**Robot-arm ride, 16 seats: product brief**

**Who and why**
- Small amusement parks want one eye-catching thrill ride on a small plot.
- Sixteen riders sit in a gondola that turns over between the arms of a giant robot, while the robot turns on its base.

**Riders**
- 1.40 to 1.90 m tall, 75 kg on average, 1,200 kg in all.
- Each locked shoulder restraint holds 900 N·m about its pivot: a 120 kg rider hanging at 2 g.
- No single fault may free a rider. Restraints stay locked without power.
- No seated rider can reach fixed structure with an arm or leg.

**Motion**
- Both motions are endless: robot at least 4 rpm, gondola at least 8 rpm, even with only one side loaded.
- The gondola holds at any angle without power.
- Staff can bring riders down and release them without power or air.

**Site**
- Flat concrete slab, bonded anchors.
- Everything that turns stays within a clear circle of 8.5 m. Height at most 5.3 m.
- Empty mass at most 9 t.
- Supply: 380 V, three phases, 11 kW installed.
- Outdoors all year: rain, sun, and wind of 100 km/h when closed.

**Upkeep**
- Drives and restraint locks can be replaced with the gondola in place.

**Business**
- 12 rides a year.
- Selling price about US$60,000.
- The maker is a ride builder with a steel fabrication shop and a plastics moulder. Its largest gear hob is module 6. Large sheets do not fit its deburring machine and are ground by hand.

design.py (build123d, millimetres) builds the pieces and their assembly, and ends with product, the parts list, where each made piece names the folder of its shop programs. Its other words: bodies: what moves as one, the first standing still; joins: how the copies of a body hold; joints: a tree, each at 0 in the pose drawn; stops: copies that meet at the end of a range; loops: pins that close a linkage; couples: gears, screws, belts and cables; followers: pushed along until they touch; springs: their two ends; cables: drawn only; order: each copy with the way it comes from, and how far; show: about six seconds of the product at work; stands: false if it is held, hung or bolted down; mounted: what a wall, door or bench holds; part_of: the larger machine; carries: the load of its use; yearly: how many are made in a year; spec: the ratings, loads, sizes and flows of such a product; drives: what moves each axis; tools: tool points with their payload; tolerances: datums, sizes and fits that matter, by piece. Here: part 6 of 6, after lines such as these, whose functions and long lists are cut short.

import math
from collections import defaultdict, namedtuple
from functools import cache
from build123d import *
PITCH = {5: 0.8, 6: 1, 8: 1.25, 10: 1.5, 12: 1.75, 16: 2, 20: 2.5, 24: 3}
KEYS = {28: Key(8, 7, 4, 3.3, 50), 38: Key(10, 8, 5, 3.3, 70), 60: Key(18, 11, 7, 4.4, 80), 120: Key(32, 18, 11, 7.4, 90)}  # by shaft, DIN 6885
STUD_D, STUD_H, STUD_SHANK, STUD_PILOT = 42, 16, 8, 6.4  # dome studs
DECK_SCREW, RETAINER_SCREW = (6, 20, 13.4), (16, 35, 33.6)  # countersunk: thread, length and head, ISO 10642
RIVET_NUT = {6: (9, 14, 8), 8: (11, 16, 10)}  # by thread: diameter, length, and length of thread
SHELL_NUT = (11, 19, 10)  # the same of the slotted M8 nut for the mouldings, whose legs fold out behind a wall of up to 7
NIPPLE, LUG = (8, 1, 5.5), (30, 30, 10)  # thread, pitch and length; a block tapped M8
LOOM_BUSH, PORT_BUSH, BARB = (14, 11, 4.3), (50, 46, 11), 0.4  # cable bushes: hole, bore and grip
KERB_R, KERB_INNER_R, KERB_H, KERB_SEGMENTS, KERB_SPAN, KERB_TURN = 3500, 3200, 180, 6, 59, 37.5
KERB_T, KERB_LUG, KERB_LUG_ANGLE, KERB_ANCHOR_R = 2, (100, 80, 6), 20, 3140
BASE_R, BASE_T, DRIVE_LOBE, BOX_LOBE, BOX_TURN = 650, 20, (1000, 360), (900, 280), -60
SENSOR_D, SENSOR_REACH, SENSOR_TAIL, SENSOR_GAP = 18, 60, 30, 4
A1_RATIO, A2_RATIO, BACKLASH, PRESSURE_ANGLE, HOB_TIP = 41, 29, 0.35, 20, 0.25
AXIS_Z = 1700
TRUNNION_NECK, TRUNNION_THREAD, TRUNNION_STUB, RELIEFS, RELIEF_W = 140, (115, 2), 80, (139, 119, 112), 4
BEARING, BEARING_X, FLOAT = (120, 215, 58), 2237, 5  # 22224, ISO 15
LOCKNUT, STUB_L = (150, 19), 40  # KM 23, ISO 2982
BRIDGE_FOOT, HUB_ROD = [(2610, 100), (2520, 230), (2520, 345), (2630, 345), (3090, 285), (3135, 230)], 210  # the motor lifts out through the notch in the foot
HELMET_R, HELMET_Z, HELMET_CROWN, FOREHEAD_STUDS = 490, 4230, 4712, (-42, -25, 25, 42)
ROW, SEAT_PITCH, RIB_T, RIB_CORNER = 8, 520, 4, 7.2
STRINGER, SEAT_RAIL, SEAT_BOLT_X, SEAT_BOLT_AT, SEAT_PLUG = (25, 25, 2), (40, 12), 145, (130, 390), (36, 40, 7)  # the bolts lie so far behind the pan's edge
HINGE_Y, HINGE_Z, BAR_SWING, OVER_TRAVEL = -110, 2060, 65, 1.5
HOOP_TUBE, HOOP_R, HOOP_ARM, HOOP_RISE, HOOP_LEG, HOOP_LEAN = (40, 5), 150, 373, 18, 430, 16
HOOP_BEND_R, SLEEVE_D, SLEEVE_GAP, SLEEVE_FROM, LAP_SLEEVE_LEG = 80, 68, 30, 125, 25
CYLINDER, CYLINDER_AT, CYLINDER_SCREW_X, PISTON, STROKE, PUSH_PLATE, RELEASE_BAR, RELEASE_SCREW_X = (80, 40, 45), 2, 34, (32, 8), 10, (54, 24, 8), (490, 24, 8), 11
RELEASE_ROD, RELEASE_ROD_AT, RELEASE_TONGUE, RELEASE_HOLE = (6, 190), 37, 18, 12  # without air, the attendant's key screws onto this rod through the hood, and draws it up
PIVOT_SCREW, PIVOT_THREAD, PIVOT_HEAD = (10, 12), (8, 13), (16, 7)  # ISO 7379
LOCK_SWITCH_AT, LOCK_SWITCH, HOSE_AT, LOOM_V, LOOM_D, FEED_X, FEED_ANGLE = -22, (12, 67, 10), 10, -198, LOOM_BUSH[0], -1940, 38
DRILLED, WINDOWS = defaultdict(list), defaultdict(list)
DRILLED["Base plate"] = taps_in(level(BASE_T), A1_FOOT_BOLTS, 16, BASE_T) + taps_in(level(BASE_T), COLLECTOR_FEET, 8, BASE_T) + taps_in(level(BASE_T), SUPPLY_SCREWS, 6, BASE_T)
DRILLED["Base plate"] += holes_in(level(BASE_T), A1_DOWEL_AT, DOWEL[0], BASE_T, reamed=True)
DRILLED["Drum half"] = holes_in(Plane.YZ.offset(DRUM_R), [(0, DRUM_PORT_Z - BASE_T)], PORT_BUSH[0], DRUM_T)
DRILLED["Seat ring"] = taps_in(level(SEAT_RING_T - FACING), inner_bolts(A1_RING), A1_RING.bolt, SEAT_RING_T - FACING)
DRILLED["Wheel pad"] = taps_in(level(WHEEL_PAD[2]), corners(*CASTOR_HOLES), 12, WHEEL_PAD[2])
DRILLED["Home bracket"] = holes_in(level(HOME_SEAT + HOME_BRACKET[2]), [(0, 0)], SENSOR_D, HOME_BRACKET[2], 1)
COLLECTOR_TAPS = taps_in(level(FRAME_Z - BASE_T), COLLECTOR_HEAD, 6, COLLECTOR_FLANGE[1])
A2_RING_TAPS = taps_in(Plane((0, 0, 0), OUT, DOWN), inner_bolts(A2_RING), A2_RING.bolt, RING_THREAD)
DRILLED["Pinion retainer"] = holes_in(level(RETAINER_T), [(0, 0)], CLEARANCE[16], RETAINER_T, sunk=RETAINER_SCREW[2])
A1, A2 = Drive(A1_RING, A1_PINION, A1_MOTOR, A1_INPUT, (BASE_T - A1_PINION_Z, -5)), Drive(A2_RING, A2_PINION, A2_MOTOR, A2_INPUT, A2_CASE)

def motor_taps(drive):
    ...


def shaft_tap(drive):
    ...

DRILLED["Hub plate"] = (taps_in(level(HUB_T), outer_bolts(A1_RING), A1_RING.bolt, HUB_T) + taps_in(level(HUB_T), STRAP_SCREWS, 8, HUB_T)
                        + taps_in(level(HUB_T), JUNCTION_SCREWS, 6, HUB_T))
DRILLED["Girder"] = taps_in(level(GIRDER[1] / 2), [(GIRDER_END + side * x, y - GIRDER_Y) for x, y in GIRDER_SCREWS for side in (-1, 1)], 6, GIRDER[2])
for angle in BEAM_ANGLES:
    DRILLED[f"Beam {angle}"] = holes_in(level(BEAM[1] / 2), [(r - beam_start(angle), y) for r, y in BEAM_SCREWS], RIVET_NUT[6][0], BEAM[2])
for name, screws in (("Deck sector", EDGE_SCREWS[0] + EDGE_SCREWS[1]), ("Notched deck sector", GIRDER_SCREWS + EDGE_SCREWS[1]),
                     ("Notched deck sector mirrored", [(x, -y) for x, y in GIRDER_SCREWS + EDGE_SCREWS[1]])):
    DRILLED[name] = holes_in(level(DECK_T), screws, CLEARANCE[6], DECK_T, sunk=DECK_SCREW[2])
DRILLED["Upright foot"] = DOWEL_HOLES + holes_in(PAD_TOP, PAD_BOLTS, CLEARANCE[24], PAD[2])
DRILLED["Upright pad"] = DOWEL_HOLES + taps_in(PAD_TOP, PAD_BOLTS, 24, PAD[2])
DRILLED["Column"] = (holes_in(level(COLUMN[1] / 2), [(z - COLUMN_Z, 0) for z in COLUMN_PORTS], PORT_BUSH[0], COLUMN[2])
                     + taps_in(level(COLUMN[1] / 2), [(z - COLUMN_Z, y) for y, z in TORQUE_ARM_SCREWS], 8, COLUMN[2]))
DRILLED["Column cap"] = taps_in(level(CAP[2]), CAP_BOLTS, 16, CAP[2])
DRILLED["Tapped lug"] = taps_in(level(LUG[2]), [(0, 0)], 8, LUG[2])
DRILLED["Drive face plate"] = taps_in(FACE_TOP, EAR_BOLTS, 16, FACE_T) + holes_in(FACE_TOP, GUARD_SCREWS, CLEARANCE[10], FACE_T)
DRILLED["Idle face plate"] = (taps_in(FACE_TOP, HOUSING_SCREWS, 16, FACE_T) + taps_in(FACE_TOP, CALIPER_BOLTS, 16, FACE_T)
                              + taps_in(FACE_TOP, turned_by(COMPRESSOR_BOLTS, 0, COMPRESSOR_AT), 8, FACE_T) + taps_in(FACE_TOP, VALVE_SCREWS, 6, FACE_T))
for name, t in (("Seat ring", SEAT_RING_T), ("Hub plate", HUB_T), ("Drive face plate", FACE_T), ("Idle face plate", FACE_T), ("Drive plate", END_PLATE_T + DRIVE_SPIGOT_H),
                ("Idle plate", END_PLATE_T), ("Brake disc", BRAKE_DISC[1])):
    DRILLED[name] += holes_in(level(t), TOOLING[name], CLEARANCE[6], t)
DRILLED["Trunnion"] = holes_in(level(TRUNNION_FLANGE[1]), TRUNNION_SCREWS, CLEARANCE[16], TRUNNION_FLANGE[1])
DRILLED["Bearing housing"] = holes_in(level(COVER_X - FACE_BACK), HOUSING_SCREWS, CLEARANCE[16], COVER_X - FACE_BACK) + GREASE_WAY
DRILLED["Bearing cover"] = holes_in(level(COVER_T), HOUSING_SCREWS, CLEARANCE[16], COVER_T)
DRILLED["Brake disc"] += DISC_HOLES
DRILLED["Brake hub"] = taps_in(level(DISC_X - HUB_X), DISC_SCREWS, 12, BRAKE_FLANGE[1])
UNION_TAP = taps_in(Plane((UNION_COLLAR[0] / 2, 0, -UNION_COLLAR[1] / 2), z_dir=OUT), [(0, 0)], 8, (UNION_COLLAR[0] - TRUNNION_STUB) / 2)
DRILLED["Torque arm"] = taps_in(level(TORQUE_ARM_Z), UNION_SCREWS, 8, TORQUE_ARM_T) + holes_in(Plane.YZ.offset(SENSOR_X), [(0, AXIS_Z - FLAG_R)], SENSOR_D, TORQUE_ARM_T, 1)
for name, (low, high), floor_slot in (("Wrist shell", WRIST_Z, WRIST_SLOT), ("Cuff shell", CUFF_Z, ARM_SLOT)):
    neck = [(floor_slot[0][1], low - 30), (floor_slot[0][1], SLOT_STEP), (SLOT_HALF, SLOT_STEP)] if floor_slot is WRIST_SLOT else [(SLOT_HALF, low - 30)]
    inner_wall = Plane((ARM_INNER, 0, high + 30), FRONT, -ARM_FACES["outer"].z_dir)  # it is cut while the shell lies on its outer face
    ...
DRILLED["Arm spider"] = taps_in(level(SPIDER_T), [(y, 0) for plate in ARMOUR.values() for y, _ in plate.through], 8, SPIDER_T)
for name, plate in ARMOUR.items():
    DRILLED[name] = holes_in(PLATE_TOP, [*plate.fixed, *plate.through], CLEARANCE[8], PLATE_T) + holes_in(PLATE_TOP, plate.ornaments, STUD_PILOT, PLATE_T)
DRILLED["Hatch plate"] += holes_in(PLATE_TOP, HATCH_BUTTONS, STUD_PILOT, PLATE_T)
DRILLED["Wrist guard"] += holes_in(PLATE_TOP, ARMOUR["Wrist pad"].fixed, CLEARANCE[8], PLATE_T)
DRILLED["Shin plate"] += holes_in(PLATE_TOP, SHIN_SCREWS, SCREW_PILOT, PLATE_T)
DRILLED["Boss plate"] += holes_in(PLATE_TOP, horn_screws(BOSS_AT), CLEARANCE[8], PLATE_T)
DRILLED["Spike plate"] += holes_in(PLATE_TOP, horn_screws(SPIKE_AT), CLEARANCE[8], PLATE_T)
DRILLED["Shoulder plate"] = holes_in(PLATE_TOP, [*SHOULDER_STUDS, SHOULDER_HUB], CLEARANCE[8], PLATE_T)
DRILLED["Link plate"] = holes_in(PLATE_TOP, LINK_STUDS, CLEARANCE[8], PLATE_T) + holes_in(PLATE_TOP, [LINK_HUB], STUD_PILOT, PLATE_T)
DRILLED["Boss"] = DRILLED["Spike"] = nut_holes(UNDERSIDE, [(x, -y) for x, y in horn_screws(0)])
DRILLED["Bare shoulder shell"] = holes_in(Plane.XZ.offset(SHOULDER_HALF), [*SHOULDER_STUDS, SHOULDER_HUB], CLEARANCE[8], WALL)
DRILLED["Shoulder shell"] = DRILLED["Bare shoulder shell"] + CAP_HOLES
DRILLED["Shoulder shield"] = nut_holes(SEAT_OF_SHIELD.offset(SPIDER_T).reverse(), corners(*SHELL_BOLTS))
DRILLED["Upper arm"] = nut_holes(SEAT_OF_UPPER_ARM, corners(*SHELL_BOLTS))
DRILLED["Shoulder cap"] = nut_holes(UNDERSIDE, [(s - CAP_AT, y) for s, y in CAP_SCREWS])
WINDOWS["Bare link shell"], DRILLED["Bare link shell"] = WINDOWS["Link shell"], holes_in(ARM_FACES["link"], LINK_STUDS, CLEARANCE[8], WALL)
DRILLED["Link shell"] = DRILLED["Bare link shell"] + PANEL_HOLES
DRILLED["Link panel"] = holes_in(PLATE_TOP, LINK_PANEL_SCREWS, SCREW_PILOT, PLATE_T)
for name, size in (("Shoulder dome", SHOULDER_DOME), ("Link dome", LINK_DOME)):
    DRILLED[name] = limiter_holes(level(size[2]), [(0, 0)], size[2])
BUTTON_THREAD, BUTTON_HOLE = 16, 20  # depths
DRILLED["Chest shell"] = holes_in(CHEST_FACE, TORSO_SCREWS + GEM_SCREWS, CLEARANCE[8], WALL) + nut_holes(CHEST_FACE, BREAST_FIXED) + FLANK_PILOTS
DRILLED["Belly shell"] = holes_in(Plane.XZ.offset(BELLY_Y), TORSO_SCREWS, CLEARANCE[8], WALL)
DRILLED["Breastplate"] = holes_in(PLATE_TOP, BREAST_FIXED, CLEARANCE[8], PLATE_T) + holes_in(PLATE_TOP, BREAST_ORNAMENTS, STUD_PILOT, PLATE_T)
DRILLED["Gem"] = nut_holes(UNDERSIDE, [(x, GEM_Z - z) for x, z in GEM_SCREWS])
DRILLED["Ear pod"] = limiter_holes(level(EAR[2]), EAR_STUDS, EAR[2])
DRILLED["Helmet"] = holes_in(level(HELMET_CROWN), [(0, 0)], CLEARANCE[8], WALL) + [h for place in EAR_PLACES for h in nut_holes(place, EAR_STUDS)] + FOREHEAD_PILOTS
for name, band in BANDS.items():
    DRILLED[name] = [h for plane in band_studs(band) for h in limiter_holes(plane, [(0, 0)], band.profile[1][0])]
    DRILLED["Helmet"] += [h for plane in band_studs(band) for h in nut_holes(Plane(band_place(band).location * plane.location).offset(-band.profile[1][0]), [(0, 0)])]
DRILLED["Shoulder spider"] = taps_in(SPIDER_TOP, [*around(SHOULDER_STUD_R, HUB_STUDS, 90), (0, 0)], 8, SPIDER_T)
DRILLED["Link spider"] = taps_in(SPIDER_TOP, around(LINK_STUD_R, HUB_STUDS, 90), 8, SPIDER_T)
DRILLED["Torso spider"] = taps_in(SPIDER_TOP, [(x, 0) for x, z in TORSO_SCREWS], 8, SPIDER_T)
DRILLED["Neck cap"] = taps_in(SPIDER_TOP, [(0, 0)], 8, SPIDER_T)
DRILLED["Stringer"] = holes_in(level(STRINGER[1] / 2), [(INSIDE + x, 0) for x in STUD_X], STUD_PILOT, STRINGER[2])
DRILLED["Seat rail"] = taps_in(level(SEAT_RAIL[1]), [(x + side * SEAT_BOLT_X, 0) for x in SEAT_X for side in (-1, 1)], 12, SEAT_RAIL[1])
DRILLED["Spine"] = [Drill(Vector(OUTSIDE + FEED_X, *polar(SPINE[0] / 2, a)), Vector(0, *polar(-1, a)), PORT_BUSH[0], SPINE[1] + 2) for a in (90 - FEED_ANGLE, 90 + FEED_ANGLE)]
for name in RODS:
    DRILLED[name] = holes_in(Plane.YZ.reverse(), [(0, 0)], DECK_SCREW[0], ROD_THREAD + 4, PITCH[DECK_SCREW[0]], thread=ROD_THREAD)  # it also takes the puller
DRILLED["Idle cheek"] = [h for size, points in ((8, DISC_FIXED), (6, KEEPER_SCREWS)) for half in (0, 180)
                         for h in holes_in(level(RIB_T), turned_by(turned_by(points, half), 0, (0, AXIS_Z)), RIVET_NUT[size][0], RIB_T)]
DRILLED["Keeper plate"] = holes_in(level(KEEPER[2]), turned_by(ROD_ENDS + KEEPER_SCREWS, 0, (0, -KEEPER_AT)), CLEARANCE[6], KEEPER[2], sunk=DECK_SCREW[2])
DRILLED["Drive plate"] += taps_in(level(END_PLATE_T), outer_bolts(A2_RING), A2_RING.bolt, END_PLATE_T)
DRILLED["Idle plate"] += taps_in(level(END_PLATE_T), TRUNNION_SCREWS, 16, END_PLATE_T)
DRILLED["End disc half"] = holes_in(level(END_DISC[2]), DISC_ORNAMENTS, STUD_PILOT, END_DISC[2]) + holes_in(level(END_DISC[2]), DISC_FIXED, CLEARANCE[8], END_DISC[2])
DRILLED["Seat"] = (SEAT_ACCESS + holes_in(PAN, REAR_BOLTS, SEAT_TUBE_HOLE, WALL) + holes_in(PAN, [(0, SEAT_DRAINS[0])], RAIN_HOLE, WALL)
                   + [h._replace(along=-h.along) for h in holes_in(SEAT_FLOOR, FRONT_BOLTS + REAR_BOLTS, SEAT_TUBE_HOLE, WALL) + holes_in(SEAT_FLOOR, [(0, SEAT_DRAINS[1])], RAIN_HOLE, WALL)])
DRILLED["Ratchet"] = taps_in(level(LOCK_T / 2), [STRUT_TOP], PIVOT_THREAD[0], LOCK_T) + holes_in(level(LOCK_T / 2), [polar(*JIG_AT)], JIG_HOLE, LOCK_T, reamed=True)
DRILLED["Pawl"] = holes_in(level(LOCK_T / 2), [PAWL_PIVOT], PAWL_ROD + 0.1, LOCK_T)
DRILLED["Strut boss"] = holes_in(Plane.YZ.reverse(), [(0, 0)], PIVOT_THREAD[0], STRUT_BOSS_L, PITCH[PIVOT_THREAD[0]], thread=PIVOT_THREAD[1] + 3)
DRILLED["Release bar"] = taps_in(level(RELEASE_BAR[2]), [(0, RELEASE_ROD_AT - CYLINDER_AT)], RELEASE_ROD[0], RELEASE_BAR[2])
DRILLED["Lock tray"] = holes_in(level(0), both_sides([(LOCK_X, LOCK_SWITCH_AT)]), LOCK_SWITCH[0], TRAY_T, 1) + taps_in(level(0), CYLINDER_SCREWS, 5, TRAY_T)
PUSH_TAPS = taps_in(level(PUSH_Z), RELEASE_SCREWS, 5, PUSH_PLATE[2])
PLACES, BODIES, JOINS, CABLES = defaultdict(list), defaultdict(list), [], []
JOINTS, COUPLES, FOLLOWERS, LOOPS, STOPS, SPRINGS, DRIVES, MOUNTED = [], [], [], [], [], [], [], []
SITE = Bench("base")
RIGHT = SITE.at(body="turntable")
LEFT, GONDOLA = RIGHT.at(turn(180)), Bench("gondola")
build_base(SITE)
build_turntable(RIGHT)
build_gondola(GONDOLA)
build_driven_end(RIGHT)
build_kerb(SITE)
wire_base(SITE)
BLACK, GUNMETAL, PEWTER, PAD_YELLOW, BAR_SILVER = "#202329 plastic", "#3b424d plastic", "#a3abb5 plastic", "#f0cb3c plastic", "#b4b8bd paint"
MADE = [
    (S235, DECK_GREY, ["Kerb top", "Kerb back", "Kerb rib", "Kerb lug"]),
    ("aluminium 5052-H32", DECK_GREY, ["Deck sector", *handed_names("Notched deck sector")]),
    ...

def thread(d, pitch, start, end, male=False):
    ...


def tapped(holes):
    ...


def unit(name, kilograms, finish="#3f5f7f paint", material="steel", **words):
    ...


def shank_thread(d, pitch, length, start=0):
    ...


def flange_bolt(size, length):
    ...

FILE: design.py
def rivet_nut(size, body, kind):
    d, length, threaded = body
    return unit(f"blind rivet nut M{size}, {kind}, with a flush head", d ** 2 * length * 3e-6, "zinc steel", threads=[thread(size, PITCH[size], (0, 0, threaded - length), (0, 0, -length))])


def cable_bush(size):
    return unit(f"snap-in cable bush, slit, for a hole of {size[0]}, bore {size[1]}", size[0] ** 2 * 3e-6, "black plastic", "PA6")


def dome_stud(pitch, length):
    kind = f"M8x{length}" if pitch > 0 else f"8x{length}, thread-forming"
    return unit(f"screw {kind}, with washer and snap-on dome {STUD_D} across", 0.02 + length * 0.0004, "chrome", threads=shank_thread(STUD_SHANK, pitch, length))


def anchor(size, grip):
    return unit(f"bonded anchor M{size} with nut", size ** 3 * 2.1e-5, "zinc steel", threads=shank_thread(size, PITCH[size], grip), hosted=True)


def switch(d, reach, output):
    return unit(f"inductive proximity switch M{d}x1 IP67, 24 V 15 mA, {output}, with its lock nut", d * 0.004, "nickel", "brass", threads=shank_thread(d, 1, reach))


def drive_units(axis, drive, motor, reducer, ring_name, kilograms):
    rotor, stator, brake, case, inner, outer = kilograms
    ring_taps = tapped(A2_RING_TAPS) if drive is A2 else []
    return {f"{axis} motor stator": unit(motor, stator), f"{axis} motor rotor": unit(motor, rotor, "steel"), f"{axis} motor brake": unit(motor, brake), f"{axis} motor encoder": unit(motor, 0.4, "black plastic"),
            f"{axis} reducer case": unit(reducer, case, material="cast iron", threads=tapped(motor_taps(drive))), f"{axis} reducer output": unit(reducer, 12, "steel", threads=tapped(shaft_tap(drive))),
            f"{axis} reducer input": unit(reducer, 3, "steel"), f"{axis} key": parallel_key(drive.pinion.bore),
            f"{axis} inner ring": unit(ring_name, inner, "steel", threads=ring_taps), f"{axis} toothed ring": unit(ring_name, outer, "steel")}


def parallel_key(shaft):
    key = KEYS[shaft]
    return unit(f"parallel key DIN 6885 A {key.w}x{key.h}x{key.length}", key.w * key.h * key.length * 7.5e-6, "steel")


CASTOR, COLLECTOR = "heavy fixed castor 160 x 80, cast polyamide on ball bearings, 2500 kg at 4 km/h", "slip ring IP65, 8 ways 400 V 25 A with earth, and 24 ways 24 V 5 A"
IDLE_BEARING, UNION = "spherical roller bearing 22224 W33, 120 x 215 x 58", "rotary union IP55, one timed air way, an earth way and 12 ways 24 V 2 A, with absolute encoder"
AIR_CYLINDER, GAS_SPRING = "guided air cylinder 32 x 10, single-acting with return spring, 6 bar", "gas spring 8/19, stroke 60, 220 long, 800 N"
FOAM_PROFILE = f"clip-on foam profile {HOOP_TUBE[0]} x {SLEEVE_D}"
STANDARDS = {"Bolt": "ISO4017", "Screw": "ISO4762", "Deck screw": "ISO10642", "Keeper screw": "ISO10642", "Set screw": "ISO4026", "Tapping screw": "TAPPING", "Dowel": "ISO2338"}
BOUGHT = {
    **{name: {"bought": f"{STANDARDS[kind]} {size}"} for name in PLACES for kind, _, size in [name.rpartition(" ")] if kind in STANDARDS},
    **{f"Stud 8x{length}": dome_stud(-2.1, length) for length in (16, 48, 110)},
    **{f"Stud M8x{length}": dome_stud(PITCH[8], length) for length in (20, 40, 60, 110)},
    **{f"Flange bolt M{size}x{length}": flange_bolt(size, length) for size, length in ((8, 25), (8, 65), (12, 20))},
    **{f"Rivet nut M{size}": rivet_nut(size, body, "knurled") for size, body in RIVET_NUT.items()},
    "Shell nut M8": rivet_nut(8, SHELL_NUT, "slotted for plastics, grip 0.5 to 7"),
    "Retainer screw": unit("countersunk screw ISO 10642 M16x35, 10.9, with locking patch", 0.07, "zinc steel", threads=shank_thread(16, PITCH[16], RETAINER_SCREW[1], (RETAINER_SCREW[2] - 16) / 2)),
    "Grease nipple": unit("grease nipple DIN 71412 A M8x1", 0.004, "zinc steel", threads=shank_thread(*NIPPLE)),
    "Loom bush": cable_bush(LOOM_BUSH), "Port bush": cable_bush(PORT_BUSH), "Seat plug": unit(f"snap-in blanking plug {SEAT_PLUG[0]}", 0.003, BLACK, "LDPE"),
    **{f"Anchor M{size}": anchor(size, grip) for size, grip in ((16, KERB_LUG[2]), (24, BASE_T))},
    **drive_units("A1", A1, "brake motor IEC 112 B5 IP55, 380 V 4 kW 8.5 A 1450 rpm, spring-applied brake 40 Nm with hand release, encoder, thermal protector", f"helical-bevel reducer {A1_RATIO}:1, 1550 Nm, foot-mounted",
                  "four-point ball slewing ring, module 6, 210 teeth outside, sealed", (10, 26, 9, 48, 155, 205)),
    **drive_units("A2", A2, "brake motor IEC 132 B5 IP55, 380 V 5.5 kW 11.5 A 1450 rpm, spring-applied brake 80 Nm with hand release, encoder, thermal protector", f"helical-bevel reducer {A2_RATIO}:1, 1550 Nm, flange-mounted",
                  "four-point ball slewing ring, module 6, 120 teeth outside, sealed", (14, 36, 12, 55, 68, 72)),
    "Castor fork": unit(CASTOR, 3.6, "zinc steel"), "Castor wheel": unit(CASTOR, 2.2, "#e4dcc2 plastic", "PA6"),
    "Collector stator": unit(COLLECTOR, 4, "aluminium", "aluminium"), "Collector rotor": unit(COLLECTOR, 3, "aluminium", "aluminium", threads=tapped(COLLECTOR_TAPS)),
    "Supply box": unit("connector box IP65 with keyed sockets, glands and earth stud, 400 V 32 A and signals", 3, "#c8c9c4 paint"),
    "Junction box": unit("terminal box IP65 with glands and earth stud, 400 V 32 A and signals", 2, "#c8c9c4 paint"),
    "Home switch": switch(SENSOR_D, SENSOR_REACH, "PNP, range 8 mm"), "Lock switch": switch(*LOCK_SWITCH[:2], "AS-Interface, range 3 mm"),
    "Bearing inner ring": unit(IDLE_BEARING, 5.2, "steel"), "Bearing outer ring": unit(IDLE_BEARING, 3.6, "steel"),
    "Front seal": unit("shaft seal 140 x 170 x 12, NBR", 0.12, "black rubber", "rubber NBR"), "Rear seal": unit("shaft seal 150 x 180 x 12, NBR", 0.13, "black rubber", "rubber NBR"),
    "Locknut": unit("locknut KM 23, M115x2, self-locking", 1.1, "steel", threads=[thread(*TRUNNION_THREAD, (0, 0, 0), (0, 0, LOCKNUT[1]))]), "Brake key": parallel_key(BEARING[0]),
    "Caliper": unit("floating disc brake caliper, spring-applied, released by a 24 V 90 W magnet or by a hand lever that latches, 20 kN of braking force", 40, "#b3261e paint", "cast iron"),
    "Compressor": unit("oil-free compressor 380 V 550 W, 6 bar, with thermal protector, 5 l tank, safety valve, pressure switch and 24 V 3/2 release valve", 16, "#b3261e paint"),
    "Safety valve": unit("dual-channel 3/2 safety exhaust valve 24 V 4 W, shut and venting without power, both spools and the outlet pressure monitored", 1.4, "aluminium", "aluminium"),
    "Lap belt": unit("two-point lap belt with steel end plates, and a buckle that only the attendant opens, 15 kN", 0.55, "black rubber"),
    "Union stator": unit(UNION, 2.5, "aluminium", "aluminium"), "Union rotor": unit(UNION, 1.8, "steel", threads=tapped(UNION_TAP)),
    "Cylinder body": unit(AIR_CYLINDER, 0.33, "aluminium", "aluminium"), "Cylinder piston": unit(AIR_CYLINDER, 0.12, "steel", threads=tapped(PUSH_TAPS)),
    "Strut tube": unit(GAS_SPRING, 0.1, "black paint"), "Strut rod": unit(GAS_SPRING, 0.05, "chrome"),
    "Pivot screw": unit("shoulder screw ISO 7379, 10 x 12, M8, with locking patch", 0.02, "blackened steel", threads=shank_thread(PIVOT_THREAD[0], PITCH[PIVOT_THREAD[0]], PIVOT_THREAD[1])),
    "Bush": unit("flanged bush 30 x 36 x 30, sintered bronze", 0.08, "bronze", "sintered bronze"),
    "Sleeve": unit(FOAM_PROFILE, 0.12, "black rubber", "foam"), "Lap sleeve": unit(f"{FOAM_PROFILE}, preformed", 0.1, "black rubber", "foam"),
    "Hub rod": {"bought": f"ROD M{STUD_SHANK}x{HUB_ROD}"}, "Release rod": {"bought": f"ROD M{RELEASE_ROD[0]}x{RELEASE_ROD[1]}"},
}
PIECES = {**{name: {"folder": name.lower().replace(" ", "_"), "material": material, "finish": finish} for material, finish, names in MADE for name in names}, **BOUGHT}
PIECES["Hub button"]["threads"] = [thread(STUD_SHANK, PITCH[STUD_SHANK], (0, 0, 0), (0, 0, BUTTON_THREAD))]

PIECES["Shoulder spider"]["threads"] = tapped(DRILLED["Shoulder spider"])
PIECES["Release bar"]["threads"] = tapped(DRILLED["Release bar"])
SEATS = range(1, 2 * ROW + 1)
RIDER_KG, BAR_RATING = 75, 900  # N m on a locked bar: a rider of 120 kg who hangs in it at 2 g, 0.37 m from its hinge

product = {
    "name": "Robot-arm ride, 16 seats",
    "yearly": 12,
    "pieces": PIECES,
    "bodies": dict(BODIES),
    # Every bolt and screw in steel is set with thread-locking fluid. The ring bolts are of grade 10.9, the others 8.8.
    "joins": JOINS,
    "joints": JOINTS,
    "stops": STOPS,
    "loops": LOOPS,
    "couples": COUPLES,
    "followers": FOLLOWERS,
    "springs": SPRINGS,
    # 26.3 and 36.2 N m at 1450 rpm, through 287:1 and 145:1 at 90 and 92%; the inverters give half as much again. Inverter 1 limits the turntable to 4 rpm, for its castors
    "drives": [{"joint": "A1", "by": ["A1 motor stator-1", "A1 motor rotor-1"], "rated": 6800, "peak": 10200, "speed": 24, "brake": True},
               {"joint": "A2", "by": ["A2 motor stator-1", "A2 motor rotor-1"], "rated": 4830, "peak": 7240, "speed": 60, "brake": True}, *DRIVES],
    "tools": [{"on": "Spine-1", "at": [0, -350, AXIS_Z], "payload_kg": len(SEATS) * RIDER_KG}],
    # The cabinet, with lockable isolator, 32 A breaker, earth-leakage relay, controller, safety relay, two inverters with braking resistors, the 24 V
    #   supply and a standby battery, stands apart; its leads plug into the supply box.
    # 380 V, three phases: inverter 1 (4 kW, 13 A peak, 16 A fuses) feeds the A1 motor by a cable of 14; inverter 2 (5.5 kW, 18 A peak, 20 A fuses) feeds
    #   the A2 motor by cables of 18, the slip ring, the junction box and a cable of 16 up the right column.
    # 380 V, 2 A through a motor breaker: the compressor, by the slip ring and a cable of 9 up the left column.
    # Earth: a core in each cable. The studs of the two boxes bond base and turntable, and the union's earth way the gondola, so that no bearing carries it.
    # 24 V, 20 A from the cabinet's supply, through the safety relay's contactors and a 5 A fuse each: both motor brakes (3 A) and the caliper (4 A), by cables of 9.
    # 24 V, 1 A from two outputs of the safety relay: the two solenoids of the safety valve, by a 24 V cable of its own (7), which also brings back its spool and pressure switches.
    #   The relay feeds them only while both axes stand at home with their brakes on, and it lets no axis start until both spools are shut and the line is empty.
    # 24 V, 4 A, fused, to the controller's inputs and outputs: both motor encoders (cables of 7, to their inverters), both home switches (5), the release valve
    #   (in the safety valve's cable), and the union (12) with its absolute encoder and the 32 lock switches, one at each pawl, which hang on one AS-Interface bus (5) in each row.
    # Air, 6 bar from the compressor: by the release valve, the safety valve, the union and a hose of 8 along each row to the cylinders. The union's port is open only
    #   within 5 degrees of the gondola's home, and vents the rows at every other angle. Without air the bars stay locked, and each rider also wears a lap belt.
    # The stop button on the console has two channels: the inverters ramp down and take their torque away, the contactors drop all three brakes, and the safety valve vents.
    # After a power cut the battery frees the brakes and runs inverter 2 slowly home. Failing that, a hatch plate comes off each forearm (four screws), the caliper's lever
    #   is latched, and the gondola is let down on the lever of the motor's brake. Each bar then opens with the key, on the release rod behind its headrest.
    # Each lead ends in the gland or plug of its unit, and is tied to the steel every 300; glands, plugs, tees and ties are left out
    "cables": CABLES,
    "order": SITE.steps,
    # The dowel holes of an upright are reamed through foot and pad, once it is shimmed into line
    "tolerances": {"together": [["Upright pad", "Upright foot"]]},
    "show": [{"move": {f"release {n}": STROKE for n in SEATS}, "seconds": 0.3}, {"move": {f"bar {n}": BAR_SWING for n in SEATS}, "seconds": 0.8},
             {"move": {f"bar {n}": 0 for n in SEATS}, "seconds": 0.8}, {"move": {f"release {n}": 0 for n in SEATS}, "seconds": 0.3},
             {"move": {"A1": 180, "A2": 360}, "seconds": 7.5, "steady": True}],
    "carries": [{"on": [f"Seat-{n}" for n in SEATS], "newtons": len(SEATS) * RIDER_KG * 10}],
    "stands": False,
    "mounted": MOUNTED,
    "part_of": "ride installation, with its concrete foundation and control cabinet",
    # The mass is an estimate: 6,500 kg for the ride and 350 for the kerb.
    "spec": {"size": [None, 2 * KERB_R, HELMET_CROWN + STUD_H], "grams": 6850000, "volts": 380, "watts": 11000,
             "loads": [{"joint": "bar 1", "newton_metres": BAR_RATING}]},
}
